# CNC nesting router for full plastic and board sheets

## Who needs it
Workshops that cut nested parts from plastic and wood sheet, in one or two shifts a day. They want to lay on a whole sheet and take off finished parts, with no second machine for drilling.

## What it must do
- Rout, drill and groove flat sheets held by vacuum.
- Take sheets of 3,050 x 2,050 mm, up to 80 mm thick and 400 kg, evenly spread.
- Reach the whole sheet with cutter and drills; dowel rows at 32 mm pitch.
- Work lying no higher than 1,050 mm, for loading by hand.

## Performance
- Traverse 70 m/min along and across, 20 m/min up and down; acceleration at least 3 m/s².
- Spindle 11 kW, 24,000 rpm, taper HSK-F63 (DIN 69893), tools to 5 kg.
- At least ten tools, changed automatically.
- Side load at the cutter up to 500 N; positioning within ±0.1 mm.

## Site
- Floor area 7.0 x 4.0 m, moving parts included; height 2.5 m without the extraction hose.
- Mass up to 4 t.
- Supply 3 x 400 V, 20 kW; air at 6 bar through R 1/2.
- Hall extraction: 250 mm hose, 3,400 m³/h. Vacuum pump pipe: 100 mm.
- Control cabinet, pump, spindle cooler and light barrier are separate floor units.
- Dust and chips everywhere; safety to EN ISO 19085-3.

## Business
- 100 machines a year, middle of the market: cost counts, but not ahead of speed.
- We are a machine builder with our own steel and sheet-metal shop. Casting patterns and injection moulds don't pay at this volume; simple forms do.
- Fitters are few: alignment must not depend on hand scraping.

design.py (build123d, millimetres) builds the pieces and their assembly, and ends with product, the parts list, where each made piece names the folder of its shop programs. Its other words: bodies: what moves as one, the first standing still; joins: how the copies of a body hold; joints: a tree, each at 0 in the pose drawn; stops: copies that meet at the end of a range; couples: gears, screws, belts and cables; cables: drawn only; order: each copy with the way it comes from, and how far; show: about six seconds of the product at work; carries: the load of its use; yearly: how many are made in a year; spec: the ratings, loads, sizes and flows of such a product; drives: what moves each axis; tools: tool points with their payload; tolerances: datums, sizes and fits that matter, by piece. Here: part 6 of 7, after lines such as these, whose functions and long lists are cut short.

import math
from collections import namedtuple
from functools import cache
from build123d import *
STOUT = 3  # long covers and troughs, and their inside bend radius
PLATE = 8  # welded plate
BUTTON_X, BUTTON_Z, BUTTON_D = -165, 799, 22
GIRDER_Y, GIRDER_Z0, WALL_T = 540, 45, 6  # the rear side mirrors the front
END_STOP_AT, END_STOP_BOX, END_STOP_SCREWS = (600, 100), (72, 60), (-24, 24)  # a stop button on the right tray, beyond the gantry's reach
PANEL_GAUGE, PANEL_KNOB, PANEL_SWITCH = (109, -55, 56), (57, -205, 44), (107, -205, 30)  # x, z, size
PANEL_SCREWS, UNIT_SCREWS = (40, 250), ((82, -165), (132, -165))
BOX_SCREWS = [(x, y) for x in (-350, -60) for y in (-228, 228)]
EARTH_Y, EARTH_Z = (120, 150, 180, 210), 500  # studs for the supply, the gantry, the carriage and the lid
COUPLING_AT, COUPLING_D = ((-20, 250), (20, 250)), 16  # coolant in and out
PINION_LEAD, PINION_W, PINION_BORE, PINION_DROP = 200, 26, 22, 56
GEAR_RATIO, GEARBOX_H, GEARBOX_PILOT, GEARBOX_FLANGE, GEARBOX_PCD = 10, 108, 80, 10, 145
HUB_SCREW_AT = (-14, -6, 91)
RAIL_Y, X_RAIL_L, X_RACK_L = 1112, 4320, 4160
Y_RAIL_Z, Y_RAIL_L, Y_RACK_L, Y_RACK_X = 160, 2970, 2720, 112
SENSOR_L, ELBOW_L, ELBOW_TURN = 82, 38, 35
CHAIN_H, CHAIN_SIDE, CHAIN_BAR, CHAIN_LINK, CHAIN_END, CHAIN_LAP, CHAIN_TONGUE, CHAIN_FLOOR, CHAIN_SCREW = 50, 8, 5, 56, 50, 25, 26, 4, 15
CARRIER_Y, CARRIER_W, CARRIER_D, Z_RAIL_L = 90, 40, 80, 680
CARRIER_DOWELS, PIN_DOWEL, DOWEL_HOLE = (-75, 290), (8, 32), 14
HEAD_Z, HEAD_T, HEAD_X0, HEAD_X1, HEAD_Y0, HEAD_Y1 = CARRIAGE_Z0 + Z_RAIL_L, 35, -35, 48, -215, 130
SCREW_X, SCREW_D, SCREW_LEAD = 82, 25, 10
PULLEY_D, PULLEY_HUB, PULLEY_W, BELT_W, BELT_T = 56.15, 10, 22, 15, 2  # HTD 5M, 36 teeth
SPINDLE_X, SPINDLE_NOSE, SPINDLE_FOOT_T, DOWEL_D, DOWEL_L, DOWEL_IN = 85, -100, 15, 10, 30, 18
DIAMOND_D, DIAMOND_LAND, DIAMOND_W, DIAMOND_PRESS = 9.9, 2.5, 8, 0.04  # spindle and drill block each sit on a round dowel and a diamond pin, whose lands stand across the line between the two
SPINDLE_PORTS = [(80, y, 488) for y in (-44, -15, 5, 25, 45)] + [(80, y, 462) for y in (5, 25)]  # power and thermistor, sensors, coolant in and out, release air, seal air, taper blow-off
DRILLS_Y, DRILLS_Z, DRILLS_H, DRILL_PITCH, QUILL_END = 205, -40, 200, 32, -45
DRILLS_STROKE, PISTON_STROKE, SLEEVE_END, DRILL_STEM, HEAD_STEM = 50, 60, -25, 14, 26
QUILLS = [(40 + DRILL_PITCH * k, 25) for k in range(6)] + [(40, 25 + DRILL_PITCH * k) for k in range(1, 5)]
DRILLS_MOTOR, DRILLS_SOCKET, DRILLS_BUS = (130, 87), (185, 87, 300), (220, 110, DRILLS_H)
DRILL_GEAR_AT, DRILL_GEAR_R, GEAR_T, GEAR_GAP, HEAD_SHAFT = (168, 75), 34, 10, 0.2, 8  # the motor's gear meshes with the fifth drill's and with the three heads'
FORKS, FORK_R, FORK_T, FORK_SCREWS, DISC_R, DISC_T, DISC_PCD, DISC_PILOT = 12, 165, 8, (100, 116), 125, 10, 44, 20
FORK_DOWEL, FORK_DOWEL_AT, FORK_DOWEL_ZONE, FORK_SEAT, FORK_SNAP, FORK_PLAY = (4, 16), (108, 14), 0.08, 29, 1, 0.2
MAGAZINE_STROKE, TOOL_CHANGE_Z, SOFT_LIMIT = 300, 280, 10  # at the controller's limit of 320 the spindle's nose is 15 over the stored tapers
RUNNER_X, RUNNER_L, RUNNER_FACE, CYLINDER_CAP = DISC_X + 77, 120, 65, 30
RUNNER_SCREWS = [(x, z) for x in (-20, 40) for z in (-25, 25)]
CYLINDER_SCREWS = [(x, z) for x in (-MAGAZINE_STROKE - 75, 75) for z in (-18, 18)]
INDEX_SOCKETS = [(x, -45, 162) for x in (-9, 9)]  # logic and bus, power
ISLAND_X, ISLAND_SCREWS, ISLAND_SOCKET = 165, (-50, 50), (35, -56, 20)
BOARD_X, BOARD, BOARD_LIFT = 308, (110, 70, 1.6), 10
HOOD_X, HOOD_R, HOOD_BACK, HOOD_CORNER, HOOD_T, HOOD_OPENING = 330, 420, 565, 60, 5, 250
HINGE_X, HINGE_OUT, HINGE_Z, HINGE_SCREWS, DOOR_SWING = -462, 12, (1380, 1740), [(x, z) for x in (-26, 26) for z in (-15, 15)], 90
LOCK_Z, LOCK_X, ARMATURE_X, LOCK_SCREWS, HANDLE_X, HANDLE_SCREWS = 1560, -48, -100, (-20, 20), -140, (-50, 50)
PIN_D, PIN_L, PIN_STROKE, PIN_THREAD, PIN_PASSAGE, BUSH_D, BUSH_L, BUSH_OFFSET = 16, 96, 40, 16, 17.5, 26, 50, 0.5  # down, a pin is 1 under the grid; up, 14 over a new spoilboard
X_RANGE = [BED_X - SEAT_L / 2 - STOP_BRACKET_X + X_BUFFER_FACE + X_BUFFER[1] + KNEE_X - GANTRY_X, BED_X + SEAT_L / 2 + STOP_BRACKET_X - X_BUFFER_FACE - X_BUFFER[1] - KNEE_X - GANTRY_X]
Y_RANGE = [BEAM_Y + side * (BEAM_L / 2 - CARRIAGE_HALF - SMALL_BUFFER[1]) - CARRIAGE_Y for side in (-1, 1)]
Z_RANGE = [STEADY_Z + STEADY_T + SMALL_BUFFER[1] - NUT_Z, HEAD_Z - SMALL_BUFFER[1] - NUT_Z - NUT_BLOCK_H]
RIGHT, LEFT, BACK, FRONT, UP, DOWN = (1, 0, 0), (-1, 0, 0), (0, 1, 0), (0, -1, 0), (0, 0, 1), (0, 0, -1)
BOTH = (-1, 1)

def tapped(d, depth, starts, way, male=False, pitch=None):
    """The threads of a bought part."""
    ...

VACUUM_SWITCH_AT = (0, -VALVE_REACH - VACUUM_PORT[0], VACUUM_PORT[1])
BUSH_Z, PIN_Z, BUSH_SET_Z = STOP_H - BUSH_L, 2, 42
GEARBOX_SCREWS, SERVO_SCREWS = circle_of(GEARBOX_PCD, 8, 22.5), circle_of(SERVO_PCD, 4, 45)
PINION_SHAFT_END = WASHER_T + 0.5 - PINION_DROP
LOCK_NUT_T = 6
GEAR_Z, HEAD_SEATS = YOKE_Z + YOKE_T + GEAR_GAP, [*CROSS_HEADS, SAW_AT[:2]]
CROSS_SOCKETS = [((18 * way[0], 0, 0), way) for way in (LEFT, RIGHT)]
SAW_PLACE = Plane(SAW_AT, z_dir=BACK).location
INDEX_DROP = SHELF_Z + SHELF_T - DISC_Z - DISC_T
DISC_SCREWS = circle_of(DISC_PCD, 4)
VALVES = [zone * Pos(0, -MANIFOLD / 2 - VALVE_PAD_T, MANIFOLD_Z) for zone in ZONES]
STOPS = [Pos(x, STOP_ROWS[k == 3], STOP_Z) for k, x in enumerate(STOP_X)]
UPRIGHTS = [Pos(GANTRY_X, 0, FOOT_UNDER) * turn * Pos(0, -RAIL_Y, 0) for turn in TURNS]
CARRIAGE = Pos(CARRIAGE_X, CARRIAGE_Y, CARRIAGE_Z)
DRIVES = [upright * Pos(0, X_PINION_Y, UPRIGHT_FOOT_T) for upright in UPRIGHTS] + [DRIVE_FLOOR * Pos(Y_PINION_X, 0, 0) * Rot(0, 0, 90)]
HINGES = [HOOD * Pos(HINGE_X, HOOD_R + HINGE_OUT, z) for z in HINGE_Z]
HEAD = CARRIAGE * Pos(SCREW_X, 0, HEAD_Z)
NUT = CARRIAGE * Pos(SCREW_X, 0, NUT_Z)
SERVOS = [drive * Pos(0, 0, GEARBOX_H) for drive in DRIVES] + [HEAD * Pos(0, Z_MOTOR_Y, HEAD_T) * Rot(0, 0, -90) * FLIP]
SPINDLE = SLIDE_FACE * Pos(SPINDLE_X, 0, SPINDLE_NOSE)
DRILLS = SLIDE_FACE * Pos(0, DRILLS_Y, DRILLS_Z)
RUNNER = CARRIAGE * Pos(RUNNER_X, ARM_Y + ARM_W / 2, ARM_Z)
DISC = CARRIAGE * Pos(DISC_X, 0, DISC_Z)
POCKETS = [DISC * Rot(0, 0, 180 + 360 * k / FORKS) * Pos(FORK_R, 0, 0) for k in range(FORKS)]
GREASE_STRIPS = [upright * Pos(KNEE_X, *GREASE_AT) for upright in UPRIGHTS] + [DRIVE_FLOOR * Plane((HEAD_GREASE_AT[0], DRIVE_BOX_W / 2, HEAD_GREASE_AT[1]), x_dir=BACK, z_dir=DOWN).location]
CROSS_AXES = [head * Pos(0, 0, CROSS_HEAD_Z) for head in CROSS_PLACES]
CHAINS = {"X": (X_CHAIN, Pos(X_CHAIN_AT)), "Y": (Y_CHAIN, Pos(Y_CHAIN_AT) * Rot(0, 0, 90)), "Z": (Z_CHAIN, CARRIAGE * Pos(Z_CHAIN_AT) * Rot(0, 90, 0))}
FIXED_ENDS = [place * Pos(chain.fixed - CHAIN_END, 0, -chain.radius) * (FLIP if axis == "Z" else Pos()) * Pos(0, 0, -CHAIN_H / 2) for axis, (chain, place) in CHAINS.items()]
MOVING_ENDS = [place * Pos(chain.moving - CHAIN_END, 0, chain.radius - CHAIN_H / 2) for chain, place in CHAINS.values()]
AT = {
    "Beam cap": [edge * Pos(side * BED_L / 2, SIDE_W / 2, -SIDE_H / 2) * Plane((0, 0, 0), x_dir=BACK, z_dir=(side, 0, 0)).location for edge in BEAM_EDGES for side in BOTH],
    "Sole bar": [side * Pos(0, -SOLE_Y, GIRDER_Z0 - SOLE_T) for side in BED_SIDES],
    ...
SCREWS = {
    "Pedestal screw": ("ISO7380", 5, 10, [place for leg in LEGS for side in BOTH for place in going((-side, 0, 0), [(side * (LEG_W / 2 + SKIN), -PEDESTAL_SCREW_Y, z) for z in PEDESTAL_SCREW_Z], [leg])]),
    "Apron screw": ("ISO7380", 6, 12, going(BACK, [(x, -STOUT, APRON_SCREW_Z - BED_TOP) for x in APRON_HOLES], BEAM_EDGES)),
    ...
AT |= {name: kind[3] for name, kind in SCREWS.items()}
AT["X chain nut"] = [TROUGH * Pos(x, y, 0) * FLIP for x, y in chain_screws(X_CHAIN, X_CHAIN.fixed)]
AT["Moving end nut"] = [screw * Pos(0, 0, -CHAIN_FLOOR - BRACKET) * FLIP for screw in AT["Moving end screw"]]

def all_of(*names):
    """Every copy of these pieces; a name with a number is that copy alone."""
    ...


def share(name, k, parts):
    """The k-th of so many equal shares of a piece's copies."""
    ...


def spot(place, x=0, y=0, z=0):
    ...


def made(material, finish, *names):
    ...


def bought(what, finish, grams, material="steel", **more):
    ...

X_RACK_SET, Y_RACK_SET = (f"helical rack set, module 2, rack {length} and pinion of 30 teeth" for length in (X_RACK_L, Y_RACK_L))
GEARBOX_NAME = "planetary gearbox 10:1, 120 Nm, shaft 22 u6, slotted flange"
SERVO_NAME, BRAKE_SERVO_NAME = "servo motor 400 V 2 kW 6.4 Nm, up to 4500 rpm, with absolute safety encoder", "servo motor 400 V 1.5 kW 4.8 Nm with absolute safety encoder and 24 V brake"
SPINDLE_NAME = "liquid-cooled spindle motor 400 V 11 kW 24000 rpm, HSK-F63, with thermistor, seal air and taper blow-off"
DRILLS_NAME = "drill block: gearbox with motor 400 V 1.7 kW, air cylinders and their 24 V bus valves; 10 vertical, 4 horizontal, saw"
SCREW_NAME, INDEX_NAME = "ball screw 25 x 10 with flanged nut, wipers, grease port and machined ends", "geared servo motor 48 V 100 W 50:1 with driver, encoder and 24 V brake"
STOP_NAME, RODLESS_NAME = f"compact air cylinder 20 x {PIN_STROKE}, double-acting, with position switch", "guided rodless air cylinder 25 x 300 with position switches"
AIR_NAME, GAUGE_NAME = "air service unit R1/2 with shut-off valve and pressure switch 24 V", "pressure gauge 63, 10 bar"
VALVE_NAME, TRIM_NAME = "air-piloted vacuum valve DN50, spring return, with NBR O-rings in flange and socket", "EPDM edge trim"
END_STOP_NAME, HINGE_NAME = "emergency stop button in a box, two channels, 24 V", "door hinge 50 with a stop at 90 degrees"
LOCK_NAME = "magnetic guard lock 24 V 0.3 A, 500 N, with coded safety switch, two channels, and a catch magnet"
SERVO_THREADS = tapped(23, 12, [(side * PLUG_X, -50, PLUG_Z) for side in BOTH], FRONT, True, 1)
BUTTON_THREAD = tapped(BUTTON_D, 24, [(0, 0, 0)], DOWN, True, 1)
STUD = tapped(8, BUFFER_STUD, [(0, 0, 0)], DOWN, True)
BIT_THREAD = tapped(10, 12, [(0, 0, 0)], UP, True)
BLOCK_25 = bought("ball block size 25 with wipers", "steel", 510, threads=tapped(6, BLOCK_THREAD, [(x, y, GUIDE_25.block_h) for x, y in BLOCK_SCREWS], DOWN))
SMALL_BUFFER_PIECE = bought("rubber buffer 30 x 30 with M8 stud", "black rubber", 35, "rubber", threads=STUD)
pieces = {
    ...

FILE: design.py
    **made("ABS", "#e4e5e8 plastic", "Hood shell", "Hood cap", "Hood ring", "Hood door"),
    **made("PC", "#c8400e translucent plastic", "Window"),
    **made("ASA", "grey plastic", "Board cover"),
    **made("PA12", "grey plastic", "Belt guard"),
    **made("PA12", "black plastic", "X pinion guard", "Y pinion guard"),
    **made("FR4", "green plastic", "Head board"),
    **{name: {"bought": f"{standard} M{d}x{length}"} for name, (standard, d, length, _) in SCREWS.items() if name != "Grid screw"},
    "Grid screw": bought("sealing cap screw M6x20, with an O-ring under its head", "stainless steel", 7, "stainless steel", threads=tapped(6, 20, [(0, 0, 0)], DOWN, True)),
    "Foot nut": {"bought": "ISO4032 M24"},
    "X chain nut": {"bought": "ISO7040 M6"},
    "Y chain nut": {"bought": "ISO7040 M6"},
    "Moving end nut": {"bought": "ISO7040 M6"},
    "Socket nut": {"bought": "ISO10511 M4"},
    "Lid nut": {"bought": "CLINCH M5"},
    "Coupling nut": {"bought": "ISO4035 M16x1.5"},
    "Coolant coupling": bought("bulkhead quick coupling M16x1.5 for hose 8", "brass", 70, "brass", threads=tapped(COUPLING_D, 18, [(0, 0, 0)], DOWN, True, 1.5)),
    "Pulley key": bought("parallel key DIN 6885 A 6x6x22", "steel", 6),
    **{f"{name} trim": bought(f"{TRIM_NAME} for {grip} mm, {length} long", "black rubber", grams, "rubber EPDM")
       for name, grip, length, grams in (("Trunk", WALL_T, 565, 15), ("Air", WALL_T, 125, 3), ("Slot", 2 * PLATE, 415, 19), ("Tray", PLATE, 395, 12))},
    "Earth nut": {"bought": "ISO4032 M6"},
    "Earth washer": bought("toothed lock washer DIN 6798 M6", "zinc steel", 0.4),
    "Earth lug": bought("ring lug M6 for 10 mm2", "zinc steel", 4, "copper"),
    "Switch nut": {"bought": "ISO4035 M12x1"},
    "Duct nut": {"bought": "CLINCH M5"},
    "Shoe nut": {"bought": "CLINCH M5"},
    "Carriage dowel": {"bought": "ISO2338 {}x{}".format(*PIN_DOWEL)},
    "Fork dowel": {"bought": "ISO2338 {}x{}".format(*FORK_DOWEL)},
    "Spindle dowel": {"bought": f"ISO2338 {DOWEL_D}x{DOWEL_L}"},
    "Diamond pin": bought(f"diamond locating pin, hardened and ground, press-fit shank {DOWEL_D + DIAMOND_PRESS:g} x {DOWEL_IN}, head {DIAMOND_D} x {DOWEL_L - DOWEL_IN}", "steel", 16),
    "Steady bearing inner": {"bought": "BEARING 6203"},
    "Steady bearing outer": {"bought": "BEARING 6203"},
    "Fixed bearing inner": bought("angular-contact ball bearing 7204 2RS, sealed and greased for life", "steel", 40),
    "Fixed bearing outer": bought("angular-contact ball bearing 7204 2RS, sealed and greased for life", "steel", 70),
    "Levelling foot": bought("levelling foot M24, pad 120", "zinc steel", 1900, threads=tapped(24, 130, [(0, 0, 160)], DOWN, True)),
    "Field button": bought("lit push button 22, 24 V", "white plastic", 40, "PC", threads=BUTTON_THREAD),
    "Stop button": bought("emergency stop button 22, two channels, 24 V", "red plastic", 70, "PC", threads=BUTTON_THREAD),
    "End stop box": bought(END_STOP_NAME, "#e8c010 plastic", 190, "PC", threads=tapped(5, 10, [(x, 0, 0) for x in END_STOP_SCREWS], UP)),
    "End stop button": bought(END_STOP_NAME, "red plastic", 25, "PC"),
    "Cord switch": bought("emergency pull-cord switch, latching, two channels, 24 V, with tensioner; a slack cord trips it too", "#e8c010 paint", 650, "aluminium"),
    "Cord eye": bought("stand-off eye M6 for a pull cord", "zinc steel", 50, threads=tapped(6, 12, [(0, 0, 0)], DOWN, True)),
    "Vacuum switch": bought("vacuum switch M10x1, 24 V, set to -0.5 bar", "stainless steel", 70, "stainless steel", threads=tapped(10, 9, [(0, 0, 0)], DOWN, True, 1)),
    "Button nut": bought("panel nut M22x1", "black plastic", 4, "PA6", threads=tapped(BUTTON_D, 6, [(0, 0, 0)], UP, pitch=1)),
    "Air unit": bought(AIR_NAME, "grey plastic", 1600, "aluminium", threads=tapped(5, 12, [(x, STOUT, z) for x, z in UNIT_SCREWS], BACK) + tapped(10, 12, [(PANEL_GAUGE[0], 32, PANEL_GAUGE[1])], BACK, pitch=1)),
    "Air knob": bought(AIR_NAME, "#1c5fa8 plastic", 20, "PA6"),
    "Air gauge": bought(GAUGE_NAME, "black plastic", 90, "ABS", threads=tapped(10, 10, [(0, 0, -32)], DOWN, True, 1)),
    "Gauge dial": bought(GAUGE_NAME, "white plastic", 10, "ABS"),
    "Supply socket": bought("heavy-duty socket, size 24 B, with modular inserts for 500 V 35 A and for signals", "grey paint", 380, "aluminium"),
    "Zone valve": bought(VALVE_NAME, "aluminium", 2400, "aluminium", threads=tapped(10, 14, [VACUUM_SWITCH_AT], BACK, pitch=1)),
    "Flange seal": bought(VALVE_NAME, "black rubber", 1.6, "rubber NBR"),
    "Socket seal": bought(VALVE_NAME, "black rubber", 1.8, "rubber NBR"),
    "Sealing cord": bought("foam sealing cord 7 x 7", "black rubber", 110, "foam"),
    "Work sheet": bought("plastic sheet 3050 x 2050 x 4", "#e9e4ee plastic", 30000, "PC", prop=True),
    "Stop cylinder": bought(STOP_NAME, "aluminium", 170, "aluminium"),
    "Stop piston": bought(STOP_NAME, "steel", 45, threads=tapped(8, 13, [(0, 0, PIN_Z)], UP, True)),
    "X rail": bought(f"hardened profile rail size 30 x {X_RAIL_L}", "steel", 19300),
    "Y rail": bought(f"hardened profile rail size 25 x {Y_RAIL_L}", "steel", 9540),
    "Z rail": bought(f"hardened profile rail size 25 x {Z_RAIL_L}", "steel", 2200),
    "X rail tape": bought("adhesive steel cover tape 21", "stainless steel", 210, "stainless steel"),
    "Y rail tape": bought("adhesive steel cover tape 16", "stainless steel", 113, "stainless steel"),
    "Z rail tape": bought("adhesive steel cover tape 16, short", "stainless steel", 25, "stainless steel"),
    "X block": bought("flanged ball block size 30 with wipers", "steel", 1090),
    "Y block": BLOCK_25,
    "Z block": BLOCK_25,
    "X rack": bought(X_RACK_SET, "blackened steel", 17000),
    "X pinion": bought(X_RACK_SET, "blackened steel", 560),
    "Y rack": bought(Y_RACK_SET, "blackened steel", 11150),
    "Y pinion": bought(Y_RACK_SET, "blackened steel", 560),
    "X buffer": bought("rubber buffer 45 x 50 with M8 stud", "black rubber", 80, "rubber", threads=STUD),
    "Y buffer": SMALL_BUFFER_PIECE,
    "Z buffer": SMALL_BUFFER_PIECE,
    **{f"{axis} chain{part}": bought(f"energy chain {chain.width} x {CHAIN_H}, R{chain.radius}, with end brackets and tie combs", "black plastic", grams, "PA6")
       for (axis, (chain, _)), masses in zip(CHAINS.items(), ((4600, 75), (3980, 68), (900, 60))) for part, grams in zip(("", " end"), masses)},
    "Home switch": bought("inductive proximity switch M12, range 4, 24 V", "blackened steel", 30, "brass", threads=tapped(12, SENSOR_L - 16, [(0, 0, -16)], DOWN, True, 1)),
    "Switch plug": bought("keyed angled plug M12, 60 V 4 A", "black plastic", 18, "PA6", threads=tapped(12, 6, [(0, 0, 0)], UP, pitch=1)),
    "Grease nipple": bought("grease nipple M6", "zinc steel", 3, threads=tapped(6, 5.5, [(0, 0, 0)], DOWN, True)),
    "Grease fitting": bought("push-in grease fitting M6 for tube 4, 150 bar", "brass", 5, "brass", threads=tapped(6, 5, [(0, 0, 0)], DOWN, True)),
    "Grease divider": bought("progressive grease divider, up to six outlets, with push-in fittings for tube 4", "zinc steel", 380),
    "Gearbox": bought(GEARBOX_NAME, "#17264f paint", 4300, threads=tapped(8, 16, [(x, y, GEARBOX_H) for x, y in SERVO_SCREWS], DOWN)),
    "Gearbox shaft": bought(GEARBOX_NAME, "steel", 1400, threads=tapped(8, 19, [(0, 0, PINION_SHAFT_END)], UP)),
    "Gearbox hub": bought(GEARBOX_NAME, "steel", 450, threads=tapped(5, 12, [Vector(HUB_SCREW_AT) + Vector(0, 7, 0)], BACK)),
    "Servo": bought(SERVO_NAME, "black paint", 4800, "aluminium", threads=SERVO_THREADS),
    "Servo rotor": bought(SERVO_NAME, "steel", 2200),
    "Brake servo": bought(BRAKE_SERVO_NAME, "black paint", 5400, "aluminium", threads=SERVO_THREADS),
    "Brake servo rotor": bought(BRAKE_SERVO_NAME, "steel", 2200),
    "Motor plug": bought("keyed angled plug M23, 630 V 35 A", "stainless steel", 140, "zinc", threads=tapped(23, 12, [(0, 19, 0)], FRONT, pitch=1)),
    "Signal plug": bought("keyed plug M12, 60 V 8 A", "black plastic", 20, "PA6", threads=tapped(12, 10, [(0, 0, 0)], UP, pitch=1)),
    "Ball screw": bought(SCREW_NAME, "steel", 1900, threads=tapped(20, 14, [(0, 0, HEAD_T)], UP, True, 1)),
    "Ball nut": bought(SCREW_NAME, "steel", 450),
    "Lock nut": bought("bearing lock nut KM4, M20x1", "blackened steel", 19, threads=tapped(20, LOCK_NUT_T, [(0, 0, 0)], UP, pitch=1)),
    "Pulley": bought("toothed pulley HTD 5M, 36 teeth, bore 19 with keyway", "aluminium", 150, "aluminium", threads=tapped(6, 6.7, [(19, 0, PULLEY_HUB / 2)], LEFT)),
    "Belt": bought("toothed belt HTD 550-5M-15", "black rubber", 30, "rubber"),
    "Spindle": bought(SPINDLE_NAME, "aluminium", 24000, "aluminium", threads=tapped(23, 12, SPINDLE_PORTS[:1], RIGHT, True, 1) + tapped(12, 10, SPINDLE_PORTS[1:2], RIGHT, True, 1)),
    "Spindle shaft": bought(SPINDLE_NAME, "steel", 8000),
    "Tool holder": bought("shrink-fit chuck HSK-F63, bore 12", "steel", 850),
    "Cutter": bought("carbide-tipped router bit 12", "steel", 52),
    "Drill block": bought(DRILLS_NAME, "aluminium", 24000, "aluminium", threads=tapped(23, 12, [DRILLS_SOCKET], RIGHT, True, 1) + tapped(12, 10, [DRILLS_BUS], UP, True, 1)),
    "Drill quills": bought(DRILLS_NAME, "steel", 2000),
    "Drill gear": bought(DRILLS_NAME, "steel", 280),
    "Drill sleeve": bought(DRILLS_NAME, "steel", 240),
    "Cross shaft": bought(DRILLS_NAME, "steel", 125),
    "Saw shaft": bought(DRILLS_NAME, "steel", 115),
    "Drill spindle": bought(DRILLS_NAME, "steel", 155, threads=tapped(10, 14, [(0, 0, QUILL_END)], UP)),
    "Cross head": bought(DRILLS_NAME, "aluminium", 480, "aluminium"),
    "Cross spindle": bought(DRILLS_NAME, "steel", 48, threads=[thread for start, way in CROSS_SOCKETS for thread in tapped(10, 14, [start], -Vector(way))]),
    "Saw head": bought(DRILLS_NAME, "aluminium", 590, "aluminium"),
    "Saw arbor": bought(DRILLS_NAME, "steel", 160, threads=tapped(20, 7, [(0, 0, 25)], UP, True, 1)),
    "Saw blade": bought("grooving saw blade 125 x 4", "steel", 330),
    "Saw nut": bought("arbor nut M20x1", "blackened steel", 22, threads=tapped(20, 6, [(0, 0, 0)], UP, pitch=1)),
    "Long bit": bought("dowel drill 8 x 70, shank M10", "#d9541a paint", 35, threads=BIT_THREAD),
    "Short bit": bought("dowel drill 8 x 44, shank M10", "#d9541a paint", 26, threads=BIT_THREAD),
    "Magazine cylinder": bought(RODLESS_NAME, "aluminium", 2900, "aluminium", threads=tapped(6, 14, [(x, 0, z) for x, z in CYLINDER_SCREWS], BACK)),
    "Magazine runner": bought(RODLESS_NAME, "blackened steel", 800, "aluminium", threads=tapped(6, 12, [(x, RUNNER_FACE, z) for x, z in RUNNER_SCREWS], FRONT)),
    "Index motor": bought(INDEX_NAME, "black paint", 2300, "aluminium", threads=tapped(12, 10, INDEX_SOCKETS, FRONT, True, 1)),
    "Index flange": bought(INDEX_NAME, "steel", 900, threads=tapped(6, 13, [(x, y, -INDEX_DROP) for x, y in DISC_SCREWS], UP)),
    "Valve island": bought("valve island, six double 3/2 valves and eight inputs, 24 V 6 W, fieldbus", "grey plastic", 900, "aluminium", threads=tapped(12, 10, [ISLAND_SOCKET], FRONT, True, 1)),
    "Board spacer": bought("hexagon spacer M3x10", "brass", 2, "brass", threads=tapped(3, 6, [(0, 0, 0)], DOWN, True) + tapped(3, 7, [(0, 0, BOARD_LIFT)], DOWN)),
    "Lead grommet": bought("slit grommet for a notch of 12 and a lead of 6", "black rubber", 2, "rubber EPDM"),
    "Fixed leaf": bought(HINGE_NAME, "black paint", 120, "zinc", threads=tapped(5, 8, [(x, -HINGE_OUT, z) for x, z in HINGE_SCREWS if x < 0], BACK)),
    "Door leaf": bought(HINGE_NAME, "black paint", 110, "zinc", threads=tapped(5, 8, [(x, HOOD_T - HINGE_OUT, z) for x, z in HINGE_SCREWS if x > 0], BACK)),
    "Guard lock": bought(LOCK_NAME, "#e8c010 plastic", 480, "PA6", threads=tapped(5, 8, [(0, 0, z) for z in LOCK_SCREWS], FRONT)),
    "Lock armature": bought(LOCK_NAME, "zinc steel", 170, threads=tapped(5, 8, [(0, 0, z) for z in LOCK_SCREWS], FRONT)),
    "Door handle": bought("bow handle 100, M5", "black plastic", 40, "PA6", threads=tapped(5, 8, [(0, 0, z) for z in HANDLE_SCREWS], BACK)),
    "Shoe brush": bought("ring brush 200 with flange, nylon bristles 90", "#e6e1d8 plastic", 380, "PA6"),
    "Skirt": bought("flexible strip brush, nylon bristles 245", "#e6e1d8 plastic", 3200, "PA6"),
    "Rear brush": bought("strip brush with angle back, nylon bristles 225", "#e6e1d8 plastic", 700, "PA6"),
    "Hose": bought("wire-ribbed antistatic polyurethane extraction hose 250", "#948474 plastic", 5000, "TPU"),
    "Hose clamp": bought("worm-drive hose clip 250", "stainless steel", 170, "stainless steel"),
}


def joined(how, first, *others):
    return [[a, b, how] for a in all_of(first) for b in all_of(*others)]


def paired(how, firsts, seconds):
    """Each copy with the copy of the other piece that has its place in the row."""
    a, b = all_of(firsts), all_of(seconds)
    return [[copy, b[k * len(b) // len(a)], how] for k, copy in enumerate(a)]


WALLS, BEAMS = ("Front wall-1", "Rear wall-1"), ("Front beam-1", "Rear beam-1")
DRIVE_NAMES, PINIONS = ("front x", "rear x", "y"), ("X pinion-1", "X pinion-2", "Y pinion-1")
joins = [  # welds are MAG fillets, on the duct TIG
    *joined("weld", "Bulkhead", *WALLS),
    *[[f"Sole bar-{k + 1}", wall, "weld"] for k, wall in enumerate(WALLS)],
    *[[f"Leg cheek-{k + 1}", on[k // 2 % 2], "weld"] for k in range(12) for on in (WALLS, BEAMS)],
    *paired("weld", "Leg cheek", "Foot plate"),
    *paired("weld", "Leg cheek", "Leg web"), *[[web, BEAMS[k % 2], "weld"] for k, web in enumerate(all_of("Leg web"))],
    *[[f"{name}-{k + 1}", BEAMS[k // 2], "weld"] for name in ("Beam cap", "Rail seat") for k in range(4)],
    *joined("weld", "Cross tube", *BEAMS, "Front edge bar", "Rear edge bar"),
    *joined("weld", "Manifold", *all_of("Bulkhead")[:5], "Manifold cap", "Manifold flange", "Valve pad"),
    ["Panel stay-1", "Leg cheek-2", "weld"], ["Home flag-1", "Rail seat-1", "weld"],
    ["Pump spigot-1", "Manifold flange-1", "weld"], *joined("weld", "Transport lug", "Front wall"),
    *joined("weld", "Outrigger", "Rear wall"),
    *joined("weld", "Supply box", "Supply back", "Supply floor", "Leg cheek-1"), *joined("weld", "Bulkhead-1", "Supply back", "Supply floor"),
    *[join for name in ("Right rib", "Left rib", "Inner rib") for to in ("Upright foot", "Upright back", "Upright top") for join in paired("weld", name, to)],
    *paired("weld", "Upright back", "Upright foot"), *paired("weld", "Upright back", "Upright top"),
    *paired("weld", "Upper brace", "Inner rib"), *paired("weld", "Lower brace", "Upright foot"),
    *[[f"{name}-{k + 1}", f"{('Right rib', 'Left rib')[k % 2]}-{k // 2 + 1}", "weld"] for name in ("Upper brace", "Lower brace") for k in range(4)],
    *joined("weld", "Beam shell", "Beam bulkhead", "Beam face", "End cover", "Upright top", "Rack seat"), *paired("weld", "Beam face", "End cover"), ["Beam face-1", "Beam face-2", "weld"],
    *joined("weld", "Drive base", "Drive flange", "Drive box"), ["Drive flange-1", "Drive box-1", "weld"],
    *joined("weld", "Duct cheek", "Duct outer", "Duct inner", "Shoe roof"), *joined("weld", "Duct inner", "Duct outer", "Duct hanger", "Shoe roof"), ["Duct outer-1", "Shoe roof-1", "weld"],
    *joined("weld", "Shoe wall", "Shoe floor", "Shoe roof"), *joined("weld", "Shoe end", "Shoe floor", "Shoe roof", "Shoe wall"), ["Stub-1", "Stub flange-1", "weld"], *joined("press", "Shoe nut", "Shoe floor"),
    *joined("press", "Duct nut", "Duct outer"), *[[f"Lid nut-{k + 1}", ("Supply box-1", "Supply back-1")[k % 2], "press"] for k in range(len(BOX_SCREWS))],
    *joined("glue", "Hood shell", "Hood cap", "Hood ring", "Hood strip", "Hinge strip", "Window"),
    *[join for axis in "XYZ" for join in paired("glue", f"{axis} rail tape", f"{axis} rail")],
    *paired("glue", "Drop pipe", "Grid plate"),
    ["Field plate-1", "Left fascia-1", "glue"], ["Field plate-2", "Right fascia-1", "glue"], ["Rating plate-1", "Air panel-1", "glue"],
    *[[f"Spoilboard-{k % 2 + 1}", f"Grid plate-{k + 1}", "rests"] for k in range(4)], *joined("rests", "Work sheet", "Spoilboard"),  # at work the vacuum clamps both
    *joined("press", "Spindle dowel", "Slide plate"), *joined("press", "Diamond pin", "Slide plate"), *joined("press", "Carriage dowel", "Carriage plate"), *joined("press", "Fork dowel", "Magazine disc"),
    *[[pinion, f"Gearbox shaft-{k + 1}", "press"] for k, pinion in enumerate(PINIONS)],  # shrunk on hot
    *paired("clamp", "Gearbox hub", "Servo rotor"),
    *paired("press", "Cutter", "Tool holder"),  # shrunk in hot
    ["Tool holder-1", "Spindle shaft-1", "press"],  # the spindle's drawbar pulls it in and lets it go
    *[[f"Tool holder-{k + 1}", f"Tool fork-{k + 1}", "snap"] for k in range(1, FORKS)],
    ["Steady bearing inner-1", "Ball screw-1", "press"], ["Steady bearing outer-1", "Steady plate-1", "press"],
    ["Hose clamp-1", "Hose-1", "clamp"], ["Hose-1", "Stub-1", "press"],  # the hose is pushed on by hand, and the clip presses it onto the stub
]


def drive_case(k):
    return [f"Gearbox-{k + 1}", f"Servo-{k + 1}", *share("Gearbox screw", k, 3), *share("Servo screw", k, 4), *share("Motor plug", k, 5), *share("Pinion guard screw", k, 3)]


def grease_point(k):
    return [copy for name in ("Grease strip", "Grease nipple", "Grease fitting", "Grease screw") for copy in share(name, k, len(GREASE_STRIPS))]


def earth_point(k):
    return [f"Earth {part}-{k + 1}" for part in ("washer", "lug", "screw")]


DRILL_NAMES, CROSS_NAMES = [f"drill {k + 1}" for k in range(len(QUILLS))], ("x drill", "y drill")

HEADS = {**{name: [f"Cross {part}-{k + 1}" for part in ("shaft", "head", "spindle")] for k, name in enumerate(CROSS_NAMES)}, "saw": all_of("Saw shaft", "Saw head", "Saw arbor")}
bodies = {
    "frame": ["Front wall-1"],
    "gantry": [*all_of("Beam shell", "Beam face", "Beam bulkhead", "End cover", "Upright foot", "Upright back", "Upright top", "Right rib", "Left rib", "Inner rib", "Upper brace", "Lower brace", "X block", "X block screw",
                       "Chain tray", "Chain guide", "Chain tray screw", "Chain arm", "Chain arm screw", "X chain end-2", "Sensor bracket", "Sensor screw", "Home switch", "Switch nut", "Y rail", "Y rail tape", "Y rail screw", "Y rack", "Y rack screw",
                       "Y chain end-1", "Y chain nut", "Rack seat", "X pinion guard", "Slot trim", "Tray trim", "Upright screw", "Upright stop", "Upright stop screw", "Switch plug"),
               *share("Moving end screw", 0, 3), *share("Moving end nut", 0, 3), *share("Fixed end screw", 1, 3), *drive_case(0), *drive_case(1), *grease_point(0), *grease_point(1), *earth_point(5)],
    "carriage": [*all_of("Carriage plate", "Y block", "Y block screw", "Striker bar", "Striker screw", "Y buffer", "Drive base", "Drive flange", "Drive box", "Drive screw", "Y chain bracket", "Y bracket screw", "Rail carrier", "Carriage screw",
                         "Z rail", "Z rail tape", "Z rail screw", "Steady plate", "Steady bearing outer", "Head plate", "Head screw", "Fixed bearing outer", "Bearing cap", "Cap screw", "Z buffer", "Motor plate", "Motor plate screw",
                         "Brake servo", "Belt", "Belt guard", "Guard screw", "Signal plug-2", "Y chain end-2", "Z chain end-1", "Rear brush", "Rear brush screw", "Magazine arm", "Magazine cylinder", "Runner cylinder screw", "Valve island-2", "Island screw-3", "Island screw-4", "Board spacer", "Head board",
                         "Board screw", "Board cover", "Cover screw", "Front hood bracket", "Rear hood bracket", "Hood bracket screw", "Hood shell", "Hood cap", "Hood ring", "Window", "Top band", "Lower band", "Skirt", "Hood screw",
                         "Top band screw", "Lower band screw", "Duct outer", "Duct inner", "Duct cheek", "Duct nut", "Duct screw", "Stub", "Hose", "Hose clamp", "Hood strip", "Y pinion guard",
                         "Carriage dowel", "Grease divider-1", "Lead grommet", "Duct hanger", "Hanger screw", "Shoe floor", "Shoe wall", "Shoe end", "Shoe roof", "Shoe nut", "Shoe brush", "Shoe brush screw", "Stub flange",
                         "Fixed leaf", "Hinge strip", "Hinge screw", "Guard lock", "Lock screw"),
                 *share("Moving end screw", 1, 3), *share("Fixed end screw", 2, 3), *drive_case(2), *share("Servo screw", 3, 4), *share("Motor plug", 3, 5), *share("Moving end nut", 1, 3),
                 *grease_point(2), *share("Divider screw", 0, 2), *earth_point(6), *earth_point(7)],
    "door": all_of("Hood door", "Door leaf", "Lock armature", "Door handle", "Door screw"),
    "slide": all_of("Slide plate", "Z block", "Z block screw", "Ball nut", "Nut housing", "Nut screw", "Nut housing screw", "Spindle", "Spindle dowel", "Diamond pin", "Unit screw", "Drill block", "Z chain bracket", "Z bracket screw", "Z chain end-2", "Signal plug-3", "Signal plug-6", "Grease divider-2")
    + share("Divider screw", 1, 2) + share("Moving end screw", 2, 3) + share("Moving end nut", 2, 3) + share("Motor plug", 4, 5),
    **{f"{axis.lower()} chain": [f"{axis} chain-1"] for axis in CHAINS},
    **{f"{name} pinion": [PINIONS[k], f"Gearbox shaft-{k + 1}", f"Pinion washer-{k + 1}", f"Pinion screw-{k + 1}"] for k, name in enumerate(DRIVE_NAMES)},
    **{f"{name} rotor": [f"Servo rotor-{k + 1}", f"Gearbox hub-{k + 1}", f"Hub screw-{k + 1}"] for k, name in enumerate(DRIVE_NAMES)},
    "z screw": all_of("Ball screw", "Fixed bearing inner", "Steady bearing inner", "Lock nut", "Pulley-1", "Pulley key-1", "Pulley screw-1"),
    "z rotor": ["Brake servo rotor-1", "Pulley-2", "Pulley key-2", "Pulley screw-2"],
    "spindle": ["Spindle shaft-1", "Tool holder-1", "Cutter-1"],
    "drills": ["Drill quills-1"],
    "drill gear": ["Drill gear-1"],
    **{name: [f"Drill sleeve-{k + 1}"] for k, name in enumerate(DRILL_NAMES)},
    **{f"{name} piston": [f"Drill spindle-{k + 1}", f"Long bit-{k + 1}"] for k, name in enumerate(DRILL_NAMES)},
    **{f"{name} shaft": [shaft] for name, (shaft, _, _) in HEADS.items()},
    **{f"{name} head": [head] for name, (_, head, _) in HEADS.items()},
    **{name: [f"Cross spindle-{k + 1}", *share("Short bit", k, 2)] for k, name in enumerate(CROSS_NAMES)},
    "saw": all_of("Saw arbor", "Saw blade", "Saw nut"),
    "runner": all_of("Magazine runner", "Magazine shelf", "Shelf screw", "Index motor", "Signal plug-4", "Signal plug-5"),
    "disc": all_of("Index flange", "Magazine disc", "Disc screw", "Tool fork", "Fork dowel", "Fork screw") + all_of("Tool holder")[1:] + all_of("Cutter")[1:],
    **{f"stop {k + 1}": [f"Stop piston-{k + 1}", f"Stop pin-{k + 1}"] for k in range(len(STOPS))},
}


def joint(name, kind, on, moves, place, axis, **more):
    return {"name": name, "type": kind, "on": on, "moves": moves, "at": spot(place), "axis": axis, **more}


# Each called tool: its cylinder, its piston, and their push at 6 bar
PISTONS = [*[(f"{name} piston", [f"Drill sleeve-{k + 1}", f"Drill spindle-{k + 1}"], 140) for k, name in enumerate(DRILL_NAMES)], *[(f"{name} head", ["Drill quills-1", head], 380) for name, (_, head, _) in HEADS.items()]]
DRILL_TRAIN = (1, 2, 3, 4, None, 4, 0, 6, 7, 8)  # the neighbour that turns each drill; they run left and right by turns, and take bits of that hand
DRILL_RATIO = -DRILL_GEAR_R / (DRILL_PITCH / 2)
DRILLS_OUT = {"z": DRILLS_STROKE + PISTON_STROKE, "drills": DRILLS_STROKE}

joints = [
    # The ranges end at the buffers, and the controller keeps SOFT_LIMIT short of them. The cutter covers the whole table, down to the grid;
    # the vertical drills and the saw cover it too, as the beam stands toward the front
    joint("x", "slide", "frame", "gantry", UPRIGHTS[0], RIGHT, range=X_RANGE),
    joint("y", "slide", "gantry", "carriage", CARRIAGE, BACK, range=Y_RANGE),
    joint("z", "slide", "carriage", "slide", NUT, UP, range=Z_RANGE),
    joint("spindle", "hinge", "slide", "spindle", SPINDLE, DOWN),
    joint("drills", "slide", "slide", "drills", DRILLS * Pos(120, 87, 90), DOWN, range=[0, DRILLS_STROKE], after={"z": DRILLS_OUT["z"]}),
    joint("drill gear", "hinge", "drills", "drill gear", DRILLS * Pos(*DRILL_GEAR_AT, GEAR_Z), DOWN),
    *[joint(name, "hinge", "drills", name, place, DOWN) for name, place in zip(DRILL_NAMES, AT["Drill sleeve"])],
    *[joint(f"{name} piston", "slide", name, f"{name} piston", place, DOWN, range=[0, PISTON_STROKE], after=DRILLS_OUT) for name, place in zip(DRILL_NAMES, AT["Drill spindle"])],
    *[joint(f"{name} shaft", "hinge", "drills", f"{name} shaft", DRILLS * Pos(*seat, GEAR_Z), DOWN) for name, seat in zip(HEADS, HEAD_SEATS)],
    *[joint(f"{name} head", "slide", "drills", f"{name} head", DRILLS * Pos(*seat), DOWN, range=[0, PISTON_STROKE], after=DRILLS_OUT) for name, seat in zip(HEADS, HEAD_SEATS)],
    *[joint(name, "hinge", f"{name} head", name, place, axis) for name, place, axis in zip(CROSS_NAMES, CROSS_AXES, (RIGHT, BACK))],
    joint("saw", "hinge", "saw head", "saw", DRILLS * SAW_PLACE, BACK),
    joint("door", "hinge", "carriage", "door", HINGES[0], UP, range=[0, DOOR_SWING], holds_by=["Guard lock-1", "Lock armature-1"]),
    # Tool change: at TOOL_CHANGE_Z the empty fork snaps into the holder's groove; the drawbar lets go, the spindle rises to its limit, the disc turns, and the spindle comes down on the next holder
    joint("magazine", "slide", "carriage", "runner", RUNNER, LEFT, range=[0, MAGAZINE_STROKE], after={"z": TOOL_CHANGE_Z}),
    joint("index", "hinge", "runner", "disc", DISC, UP),
    *[joint(f"stop {k + 1}", "slide", "frame", f"stop {k + 1}", stop, UP, range=[0, PIN_STROKE]) for k, stop in enumerate(STOPS)],
    *[joint(f"{name} {part}", "hinge", ("gantry", "gantry", "carriage")[k], f"{name} {part}", DRIVES[k], UP) for k, name in enumerate(DRIVE_NAMES) for part in ("pinion", "rotor")],
    joint("z screw", "hinge", "carriage", "z screw", HEAD, UP),
    joint("z rotor", "hinge", "carriage", "z rotor", SERVOS[3], UP),
    joint("x chain", "slide", "frame", "x chain", FIXED_ENDS[0], RIGHT, range=[limit / 2 for limit in X_RANGE], lifts_off=True),
    joint("y chain", "slide", "gantry", "y chain", FIXED_ENDS[1], BACK, range=[limit / 2 for limit in Y_RANGE], lifts_off=True),
    joint("z chain", "slide", "slide", "z chain", MOVING_ENDS[2], DOWN, range=[limit / 2 for limit in Z_RANGE]),
]

stops = [{"joint": name, "at": at, "between": between} for name, at, between in [
    ("x", X_RANGE[0], ["Left rib-1", "X buffer-1"]), ("x", X_RANGE[1], ["Right rib-1", "X buffer-2"]),
    ("y", Y_RANGE[0], ["Y buffer-1", "End cover-1"]), ("y", Y_RANGE[1], ["Y buffer-2", "End cover-2"]),
    ("z", Z_RANGE[0], ["Nut housing-1", "Z buffer-1"]), ("z", Z_RANGE[1], ["Nut housing-1", "Z buffer-3"]),
    *[("drills", at, ["Drill quills-1", "Drill block-1"]) for at in (0, DRILLS_STROKE)],
    *[(name, at, pair[::-1]) for name, pair, _ in PISTONS for at in (0, PISTON_STROKE)],
    ("door", 0, ["Hood door-1", "Hood shell-1"]), ("door", DOOR_SWING, ["Door leaf-1", "Fixed leaf-1"]),
    *[("magazine", at, ["Magazine runner-1", "Magazine cylinder-1"]) for at in (0, MAGAZINE_STROKE)],
    *[(f"stop {k + 1}", at, [f"Stop piston-{k + 1}", f"Stop cylinder-{k + 1}"]) for k in range(len(STOPS)) for at in (0, PIN_STROKE)],
]]

couples = [
    *[{"follows": f"{name} pinion", "drive": name[-1], "ratio": way * 360 / PINION_LEAD, "between": [PINIONS[k], rack_copy], "unit": True}
      for k, (name, way, rack_copy) in enumerate(zip(DRIVE_NAMES, (1, -1, -1), ("X rack-1", "X rack-2", "Y rack-1")))],
    *[{"follows": f"{name} rotor", "drive": f"{name} pinion", "ratio": GEAR_RATIO, "between": [f"Gearbox hub-{k + 1}", f"Gearbox shaft-{k + 1}"], "unit": True} for k, name in enumerate(DRIVE_NAMES)],
    {"follows": "z screw", "drive": "z", "ratio": -360 / SCREW_LEAD, "between": ["Ball screw-1", "Ball nut-1"], "unit": True},
    {"follows": "z rotor", "drive": "z screw", "between": ["Pulley-2", "Pulley-1"], "belt": "Belt-1"},
    *[{"follows": name, "unit": True, **({"drive": "drill gear", "ratio": DRILL_RATIO, "between": [f"Drill sleeve-{k + 1}", "Drill gear-1"]} if by is None else
                                         {"drive": DRILL_NAMES[by], "ratio": -1, "between": [f"Drill sleeve-{k + 1}", f"Drill sleeve-{by + 1}"]})} for k, (name, by) in enumerate(zip(DRILL_NAMES, DRILL_TRAIN))],
    *[{"follows": f"{name} shaft", "drive": "drill gear", "ratio": DRILL_RATIO, "between": [shaft, "Drill gear-1"], "unit": True} for name, (shaft, _, _) in HEADS.items()],
    *[{"follows": name, "drive": f"{name} shaft", "ratio": -1, "between": [spindle, shaft], "unit": True} for name, (shaft, _, spindle) in HEADS.items()],
    *[{"follows": f"{name} chain", "drive": name, "ratio": 0.5, "cable": True} for name in "xyz"],
]

# 6.4 Nm x 10 x 0.95 on a pinion of radius 31.8 gives 1900 N, twice on X; 4.8 Nm x 0.9 on a lead of 10 gives 2700 N; the cylinders work at 6 bar, less friction and spring
drives = [
    {"joint": "x", "by": ["Servo-1", "Servo rotor-1"], "rated": 3800, "peak": 7200, "speed": 1167},  # Servo-2 runs in step with it and gives half of this
    {"joint": "y", "by": ["Servo-3", "Servo rotor-3"], "rated": 1900, "peak": 3600, "speed": 1167},
    {"joint": "z", "by": ["Brake servo-1", "Brake servo rotor-1"], "rated": 2700, "peak": 7500, "speed": 333, "brake": True},
    {"joint": "spindle", "by": ["Spindle-1", "Spindle shaft-1"], "rated": 8.8, "peak": 10.5, "speed": 144000},
    {"joint": "drills", "by": ["Drill block-1", "Drill quills-1"], "rated": 1000, "peak": 1000, "speed": 300},
    *[{"joint": name, "by": pair, "rated": push, "peak": push, "speed": 300} for name, pair, push in PISTONS],
    {"joint": "drill gear", "by": ["Drill quills-1", "Drill gear-1"], "rated": 7.6, "peak": 15, "speed": 12420},  # the block's motor turns it through a spline, and the tools at 4400 rpm
    {"joint": "magazine", "by": ["Magazine cylinder-1", "Magazine runner-1"], "rated": 260, "peak": 260, "speed": 500},
    {"joint": "index", "by": ["Index motor-1", "Index flange-1"], "rated": 14, "peak": 30, "speed": 360, "brake": True},
    *[{"joint": f"stop {k + 1}", "by": [f"Stop cylinder-{k + 1}", f"Stop piston-{k + 1}"], "rated": 150, "peak": 150, "speed": 200} for k in range(len(STOPS))],
]


def put(copies, way=None, travel=100, **more):
    copies = all_of(copies) if isinstance(copies, str) and not copies.startswith("@") else [copies] if isinstance(copies, str) else copies
    return [{"put": copies, **({"from": list(way), "travel": travel} if way else {}), **more}]


def singly(copies, way, travel):
    return [step for copy in (all_of(copies) if isinstance(copies, str) else copies) for step in put([copy], way, travel)]


def inward(name, copies=None, travel=None, local=UP):
    """Screws and the like, each from the way its own axis points."""
    ways = {}
    for copy in copies or all_of(name):
        place = AT[name][int(copy.rpartition("-")[2]) - 1]
        ways.setdefault(tuple(round(v, 4) + 0 for v in (place * Pos(local)).position - place.position), []).append(copy)
    return [step for way, group in ways.items() for step in put(group, way, travel or SCREWS[name][2] + 15)]


def aside(name, *steps):
    return [{"group": name, "steps": [step for some in steps for step in some]}]


def upright_steps(k):
    out, one = (FRONT, BACK)[k], lambda name: share(name, k, 2)
    return aside(f"upright {k + 1}", put(one("Upright foot")), put(one("Upright back"), UP, 30), put(one("Inner rib"), out, 300), put(one("Right rib") + one("Left rib"), out, 300),
                 put(one("Upper brace"), out, 300), put(one("Lower brace"), out, 300), put(one("Upright top"), UP, 30))


def drive_steps(k):
    """Motor and gearbox are joined on the bench; an X drive goes into its upright from the side, the Y drive into its box from above."""
    one, out, ring = lambda *names: [f"{name}-{k + 1}" for name in names], (-300, 300, 0)[k], share("Gearbox screw", k, 3)
    lifted = lambda lift, step: [move for move in ([0, 0, lift], [step, 0, 0], [0, out, 0]) if any(move)] if out else [[0, 0, 165], [0, 4 * step, 0]] if step else [[0, 0, 400]]
    halves = {side: [copy for copy, (x, _) in zip(ring, GEARBOX_SCREWS) if x * side * (1, -1, 1)[k] > 0] for side in BOTH}
    return [*aside(f"drive {k + 1}", put(one("Gearbox", "Gearbox shaft", "Gearbox hub")), put(one("Servo", "Servo rotor"), UP, 50), inward("Servo screw", share("Servo screw", k, 4)), inward("Hub screw", one("Hub screw"), 80)),
            *put(f"@drive {k + 1}", path=lifted(52, 0)), *[step for side in BOTH for step in put(halves[side], path=lifted(27, 60 * side))],
            *put([PINIONS[k]], DOWN, 40), *put(one("Pinion washer"), DOWN, 20), *put(one("Pinion screw"), DOWN, 30),
            *put([PINIONS[k].replace("-", " guard-")], DOWN, 50), *inward("Pinion guard screw", share("Pinion guard screw", k, 3)), *inward("Motor plug", share("Motor plug", k, 5), 30, FRONT)]


def stop_steps(k):
    one = lambda *names: [f"{name}-{k + 1}" for name in names]
    return [*aside(f"stop {k + 1}", put(one("Stop block")), put(one("Eccentric bush"), DOWN, 70), inward("Bush screw", one("Bush screw")), put(one("Stop cylinder", "Stop piston"), DOWN, 40),
                   inward("Cylinder screw", share("Cylinder screw", k, 4)), put(one("Stop pin"), UP, 90)), *put(f"@stop {k + 1}", UP, 200)]


def grease_steps(k):
    one = lambda name: share(name, k, len(GREASE_STRIPS))
    return [*inward("Grease strip", one("Grease strip"), 30, RIGHT), *inward("Grease screw", one("Grease screw")), *inward("Grease nipple", one("Grease nipple"), 20), *inward("Grease fitting", one("Grease fitting"), 20)]


def divider_steps(k):
    return [*put([f"Grease divider-{k + 1}"], LEFT, 30), *inward("Divider screw", share("Divider screw", k, 2))]


def earth_steps(k):
    """A stud's screw comes first and its nut last; in a tapped hole the screw comes last."""
    names = ("Earth screw", "Earth washer", "Earth lug", "Earth nut") if k < len(AT["Earth nut"]) else ("Earth washer", "Earth lug", "Earth screw")
    return [step for name in names for step in inward(name, [f"{name}-{k + 1}"], 20)]


def valve_steps(k):
    return put([f"{name}-{k + 1}" for name in ("Zone valve", "Flange seal", "Socket seal")], path=[[0, 5 * BOTH[k % 2], 0], [0, 0, 700]])


def lined(*names):
    """Edge trim is pressed on round its hole."""
    return put(all_of(*names), in_place="wound")


# Gantry and head are built on trestles
portal = [
    # the gantry
    *upright_steps(0), *upright_steps(1),
    *aside("gantry", put("Beam shell"), put("Beam bulkhead", RIGHT, 320), singly("Beam face", RIGHT, 30), put("End cover-1", FRONT, 30), put("End cover-2", BACK, 30), singly("Rack seat", UP, 30),
           put("Upright stop", DOWN, 30), inward("Upright stop screw"), put("@upright 1", DOWN, 30), put("@upright 2", DOWN, 30),
           *[put(share("Upright screw", k, 2), path=[[0, 0, -30], [0, side * 200, 0]]) for k, side in enumerate(BOTH)],
           put("X block", DOWN, 30), inward("X block screw"), earth_steps(5), drive_steps(0), drive_steps(1), grease_steps(0), grease_steps(1),
           put("Chain arm", DOWN, 30), inward("Chain arm screw"),
           aside("home switch", put("Sensor bracket"), put("Home switch", FRONT, 80), put("Switch nut-1", BACK, 70), put("Switch nut-2", FRONT, 70)), put("@home switch", DOWN, 30), inward("Sensor screw"), put("Switch plug", FRONT, 20),
           put("Y rail", RIGHT, 60), inward("Y rail screw"), put("Y rail tape", RIGHT, 20), put("Y rack", UP, 40), inward("Y rack screw"), lined("Slot trim", "Tray trim"), put("Chain tray", UP, 40), put("Chain guide", UP, 40), inward("Chain tray screw")),
    *put("@gantry"),
    # the carriage with its Z axis
    *aside("nut", put(["Ball screw-1", "Ball nut-1"]), put("Nut housing", UP, 520), inward("Nut screw")),
    *aside("y drive", put("Drive base"), put("Drive flange", UP, 30), put("Drive box", UP, 30), drive_steps(2), put("Y chain bracket", LEFT, 30), inward("Y bracket screw"), earth_steps(6), grease_steps(2)),
    *aside("z motor", put("Motor plate"), put(["Brake servo-1", "Brake servo rotor-1"], DOWN, 60), inward("Servo screw", share("Servo screw", 3, 4)), put("Pulley key-2", FRONT, 15), put("Pulley-2", UP, 50), inward("Pulley screw", ["Pulley screw-2"]),
           inward("Motor plug", share("Motor plug", 3, 5), 30, FRONT)),
    *aside("carriage", put("Carriage plate"), put("Carriage dowel", RIGHT, 50), divider_steps(0), put("Rail carrier", RIGHT, 30), put("Steady plate", RIGHT, 120), put("Magazine arm", RIGHT, 100), inward("Carriage screw"), put("Striker bar", LEFT, 30), inward("Striker screw"),
           inward("Y buffer", travel=30), put("Z rail", RIGHT, 40), inward("Z rail screw"), put("Z rail tape", RIGHT, 20), singly(all_of("Z block"), UP, 720), put("Rear brush", DOWN, 30), inward("Rear brush screw"),
           put("Front hood bracket", FRONT, 30), put("Rear hood bracket", BACK, 30), inward("Hood bracket screw")),
    *put(["Y block-2", "Y block-4"], FRONT, 2485), *put(["Y block-1", "Y block-3"], FRONT, 2185), *put("@carriage", RIGHT, 300), *inward("Y block screw"),
    *put("@y drive", path=[[-5, 0, 0], [0, 0, 400]]), *inward("Drive screw"),
    *put(["Steady bearing inner-1", "Steady bearing outer-1"], UP, 500), *put(all_of("Z buffer")[:2], UP, 500), *put("@nut", UP, 520),
    *aside("head", put("Head plate"), put(all_of("Z buffer")[2:], DOWN, 30)), *put("@head", UP, 130), *inward("Head screw"),
    *put(["Fixed bearing inner-1", "Fixed bearing outer-1"], UP, 90), *put(["Fixed bearing inner-2", "Fixed bearing outer-2"], UP, 80), *singly("Lock nut", UP, 60), *put("Bearing cap", UP, 60), *inward("Cap screw"),
    *put("Pulley key-1", RIGHT, 15), *put("Pulley-1", UP, 50), *inward("Pulley screw", ["Pulley screw-1"]), *put("@z motor", RIGHT, 250), *inward("Motor plate screw"),
    *put("Belt", in_place="wound"),  # it is slipped over the flanges with the motor plate slid in
    *put("Belt guard", UP, 60), *inward("Guard screw"),
    # slide, tools and magazine
    *aside("slide", put("Slide plate"), put("Spindle dowel", RIGHT, 40), put("Diamond pin", RIGHT, 40), divider_steps(1)), *put("@slide", RIGHT, 300), *inward("Z block screw"), *inward("Nut housing screw"),
    *aside("spindle", put(["Spindle-1", "Spindle shaft-1"]), put("Tool holder-1", DOWN, 40), put("Cutter-1", DOWN, 50)), *put("@spindle", RIGHT, 300),
    *aside("drills", put(all_of("Drill block", "Drill quills", "Drill gear", "Drill sleeve", "Drill spindle", "Cross shaft", "Cross head", "Cross spindle", *HEADS["saw"])), put("Saw blade", BACK, 60), put("Saw nut", BACK, 40), inward("Short bit", travel=20, local=DOWN), put("Long bit", DOWN, 30)),
    *put("@drills", RIGHT, 300), *inward("Unit screw"), *put("Z chain bracket", RIGHT, 200), *inward("Z bracket screw"),
    *aside("magazine", put(["Magazine cylinder-1", "Magazine runner-1"]), put("Magazine shelf", BACK, 60), inward("Shelf screw", share("Shelf screw", 0, 2)), put(["Index motor-1", "Index flange-1"], UP, 150),
           inward("Shelf screw", share("Shelf screw", 1, 2)), put("Magazine disc", DOWN, 30), inward("Disc screw"), put("Fork dowel", DOWN, 30), put("Tool fork", DOWN, 30), inward("Fork screw"),
           *[put([f"Tool holder-{k + 1}"], (Vector(spot(POCKETS[k])) - Vector(spot(DISC))).normalized(), 80) for k in range(1, FORKS)], put(all_of("Cutter")[1:], DOWN, 50)),
    *put("@magazine", RIGHT, 600), *inward("Runner cylinder screw"), *put("Valve island-2", FRONT, 60), *inward("Island screw", share("Island screw", 1, 2)),
    *put("Board spacer", FRONT, 30), *put("Head board", FRONT, 30), *inward("Board screw"),
    *aside("board cover", put("Board cover"), put("Lead grommet", BACK, 40)), *put("@board cover", FRONT, 60), *inward("Cover screw"),
    *inward("Motor plug", share("Motor plug", 4, 5), 30, FRONT), *inward("Signal plug", all_of("Signal plug")[1:], 15),
    # the duct, whose shoe goes up over the cutter
    *aside("shoe", put("Shoe floor"), put("Shoe nut", UP, 20), put("Shoe wall", UP, 20), put("Shoe end", UP, 90), put("Shoe roof", UP, 20)),
    *aside("duct", put("Duct outer"), put("Duct nut", DOWN, 1000), put("Duct inner", RIGHT, 420), put("Duct cheek-1", LEFT, 20), put("Duct cheek-2", RIGHT, 20), put("Duct hanger", BACK, 400), put("@shoe", DOWN, 20),
           put("Shoe brush", DOWN, 20), inward("Shoe brush screw")),
    *put("@duct", path=[[0, -2, 0], [0, 0, -180], [0, -700, 0]]), *inward("Hanger screw"), *earth_steps(7),
]

order = [
    # the welded bed, on its feet
    *aside("manifold", put("Manifold"), put("Manifold cap", RIGHT, 20), put("Manifold flange", LEFT, 20), put("Pump spigot", LEFT, 20), inward("Valve pad", travel=20, local=FRONT)),
    *aside("bed", put("Front wall"), put("Bulkhead", BACK, 50), put("Rear wall", BACK, 50), put("Sole bar", DOWN, 30), put("@manifold", LEFT, 3700), put("Leg cheek", UP, 750), put("Foot plate", DOWN, 120), put("Leg web", UP, 600),
           put(list(BEAMS), UP, 150), inward("Beam cap", travel=20), singly("Rail seat", UP, 40), put("Home flag", FRONT, 20), put("Panel stay", RIGHT, 20), put("Cross tube", UP, 50), put(["Front edge bar-1", "Rear edge bar-1"], UP, 200), put("Transport lug", FRONT, 60),
           put("Outrigger", BACK, 1000), put("Supply floor", LEFT, 50), put("Supply back", LEFT, 700), put("Supply box", LEFT, 700), put("Levelling foot", DOWN, 160), *[put(all_of("Foot nut")[k::2], path=[[0, 0, 80], [0, side * 400, 0]]) for k, side in enumerate(BOTH)]),
    *put("@bed"), *lined("Trunk trim", "Air trim"), *put("Lid nut", DOWN, 20),
    # vacuum, stops, covers
    *put("Valve island-1", UP, 300), *put(share("Island screw", 0, 2), path=[[0, 70, 0], [0, 0, 300]]), *put("Signal plug-1", path=[[0, 20, 0], [0, 0, 300]]),
    *[step for k in range(len(VALVES)) for step in valve_steps(k)], *inward("Valve screw"), *inward("Vacuum switch", travel=20), *put("Drop pipe", UP, 500), *put(["Left tray-1", "Right tray-1"], UP, 200), *inward("Tray screw"),
    *[step for k in range(len(STOPS)) for step in stop_steps(k)], *inward("Stop screw"),
    *singly(["Left fascia-1", "Right fascia-1"], UP, 200), *inward("Fascia screw"), *put("Field plate", FRONT, 20), *put("Field button", FRONT, 60), *put(all_of("Button nut")[:2], BACK, 45),
    *inward("Pedestal cover", travel=160, local=FRONT), *inward("Pedestal screw"),
    *aside("air panel", put("Air panel"), put(["Air unit-1", "Air knob-1"], BACK, 120), inward("Air unit screw"), put(["Air gauge-1", "Gauge dial-1"], FRONT, 60), put("Rating plate", FRONT, 20)),
    *put("@air panel", FRONT, 300), *put(all_of("Panel screw")[:2], path=[[0, 0, -20], [0, 120, 0], [0, 0, -450], [0, -500, 0]]), *inward("Panel screw", ["Panel screw-3"]),
    *inward("Long apron", travel=50, local=FRONT), *inward("Short apron", travel=50, local=FRONT), *inward("Apron screw"),
    *[step for k, side in enumerate(BOTH) for step in put([f"Cord switch-{k + 1}", *share("Cord eye", k, 2)], path=[[0, 14 * side, 0], [0, 0, -150]])], *inward("Cord switch screw"),
    *put(["End stop box-1", "End stop button-1"], FRONT, 30), *inward("End stop screw"),
    *put("Supply socket", LEFT, 50), *inward("Socket screw"), *put("Socket nut", RIGHT, 30), *put("Coolant coupling", LEFT, 40), *put("Coupling nut", RIGHT, 40),
    *[step for k in range(len(EARTH_Y)) for step in earth_steps(k)],
    *aside("lid", put("Supply lid"), put("Stop button", UP, 60), put("Button nut-3", DOWN, 60), earth_steps(4)), *put("@lid", UP, 80), *inward("Lid screw"),
    *put("Chain trough", UP, 100), *inward("Trough screw"),
    # X guides, racks and the table
    *put("X rail", UP, 60), *inward("X rail screw"), *put("X rail tape", UP, 20), *put("X rack", UP, 60), *inward("X rack screw"),
    *singly("Grid plate", UP, 60), *inward("Grid screw"), *put("Sealing cord", UP, 20), *singly("Spoilboard", UP, 40),
    *aside("portal", portal),
    # The X blocks' screws go in finger-tight. On the rails, the front foot is pushed against its blocks, the rear blocks settle, and all are tightened through the key holes in the side beams
    *put("@portal", LEFT, 2200),
    *put("Buffer bracket", UP, 120), *inward("Bracket screw"), *inward("X buffer", travel=30),
    # chains and hood
    *[step for axis in CHAINS for step in put(all_of(f"{axis} chain", f"{axis} chain end"), in_place="threaded")], *inward("Fixed end screw", travel=70), *put(all_of("X chain nut", "Y chain nut"), DOWN, 30), *inward("Moving end screw", travel=70), *inward("Moving end nut", travel=20),
    *aside("hood", put("Hood shell"), put("Hood strip", RIGHT, 20), put("Hinge strip", FRONT, 20), put("Window", RIGHT, 820), put("Hood cap", UP, 40), put("Hood ring", DOWN, 40), put("Top band", UP, 60), inward("Top band screw"),
           aside("skirt", put("Skirt"), put("Lower band", UP, 60)), put("@skirt", DOWN, 60), inward("Lower band screw"),
           put("Hood door", BACK, 30), put(all_of("Fixed leaf", "Door leaf")[::2], BACK, 30), put(all_of("Fixed leaf", "Door leaf")[1::2], BACK, 30), put(["Guard lock-1", "Lock armature-1"], FRONT, 60),
           put("Door handle", BACK, 30), *[put(copies, path=[[0, -120, 0], [0, 0, -950]]) for copies in (all_of("Hinge screw"), all_of("Door screw")[:-len(LOCK_SCREWS)])],
           inward("Lock screw"), inward("Door screw", all_of("Door screw")[-len(LOCK_SCREWS):])),
    *put("@hood", path=[[10, 0, 0], [0, 0, 1250]]), *inward("Hood screw"),
    *aside("stub", put("Stub flange"), put("Stub", UP, 20)), *put("@stub", UP, 30), *inward("Duct screw"),
    *aside("hose", put("Hose"), put("Hose clamp", DOWN, 50)), *put("@hose", UP, 80), *put("Work sheet", RIGHT, 4100),
]
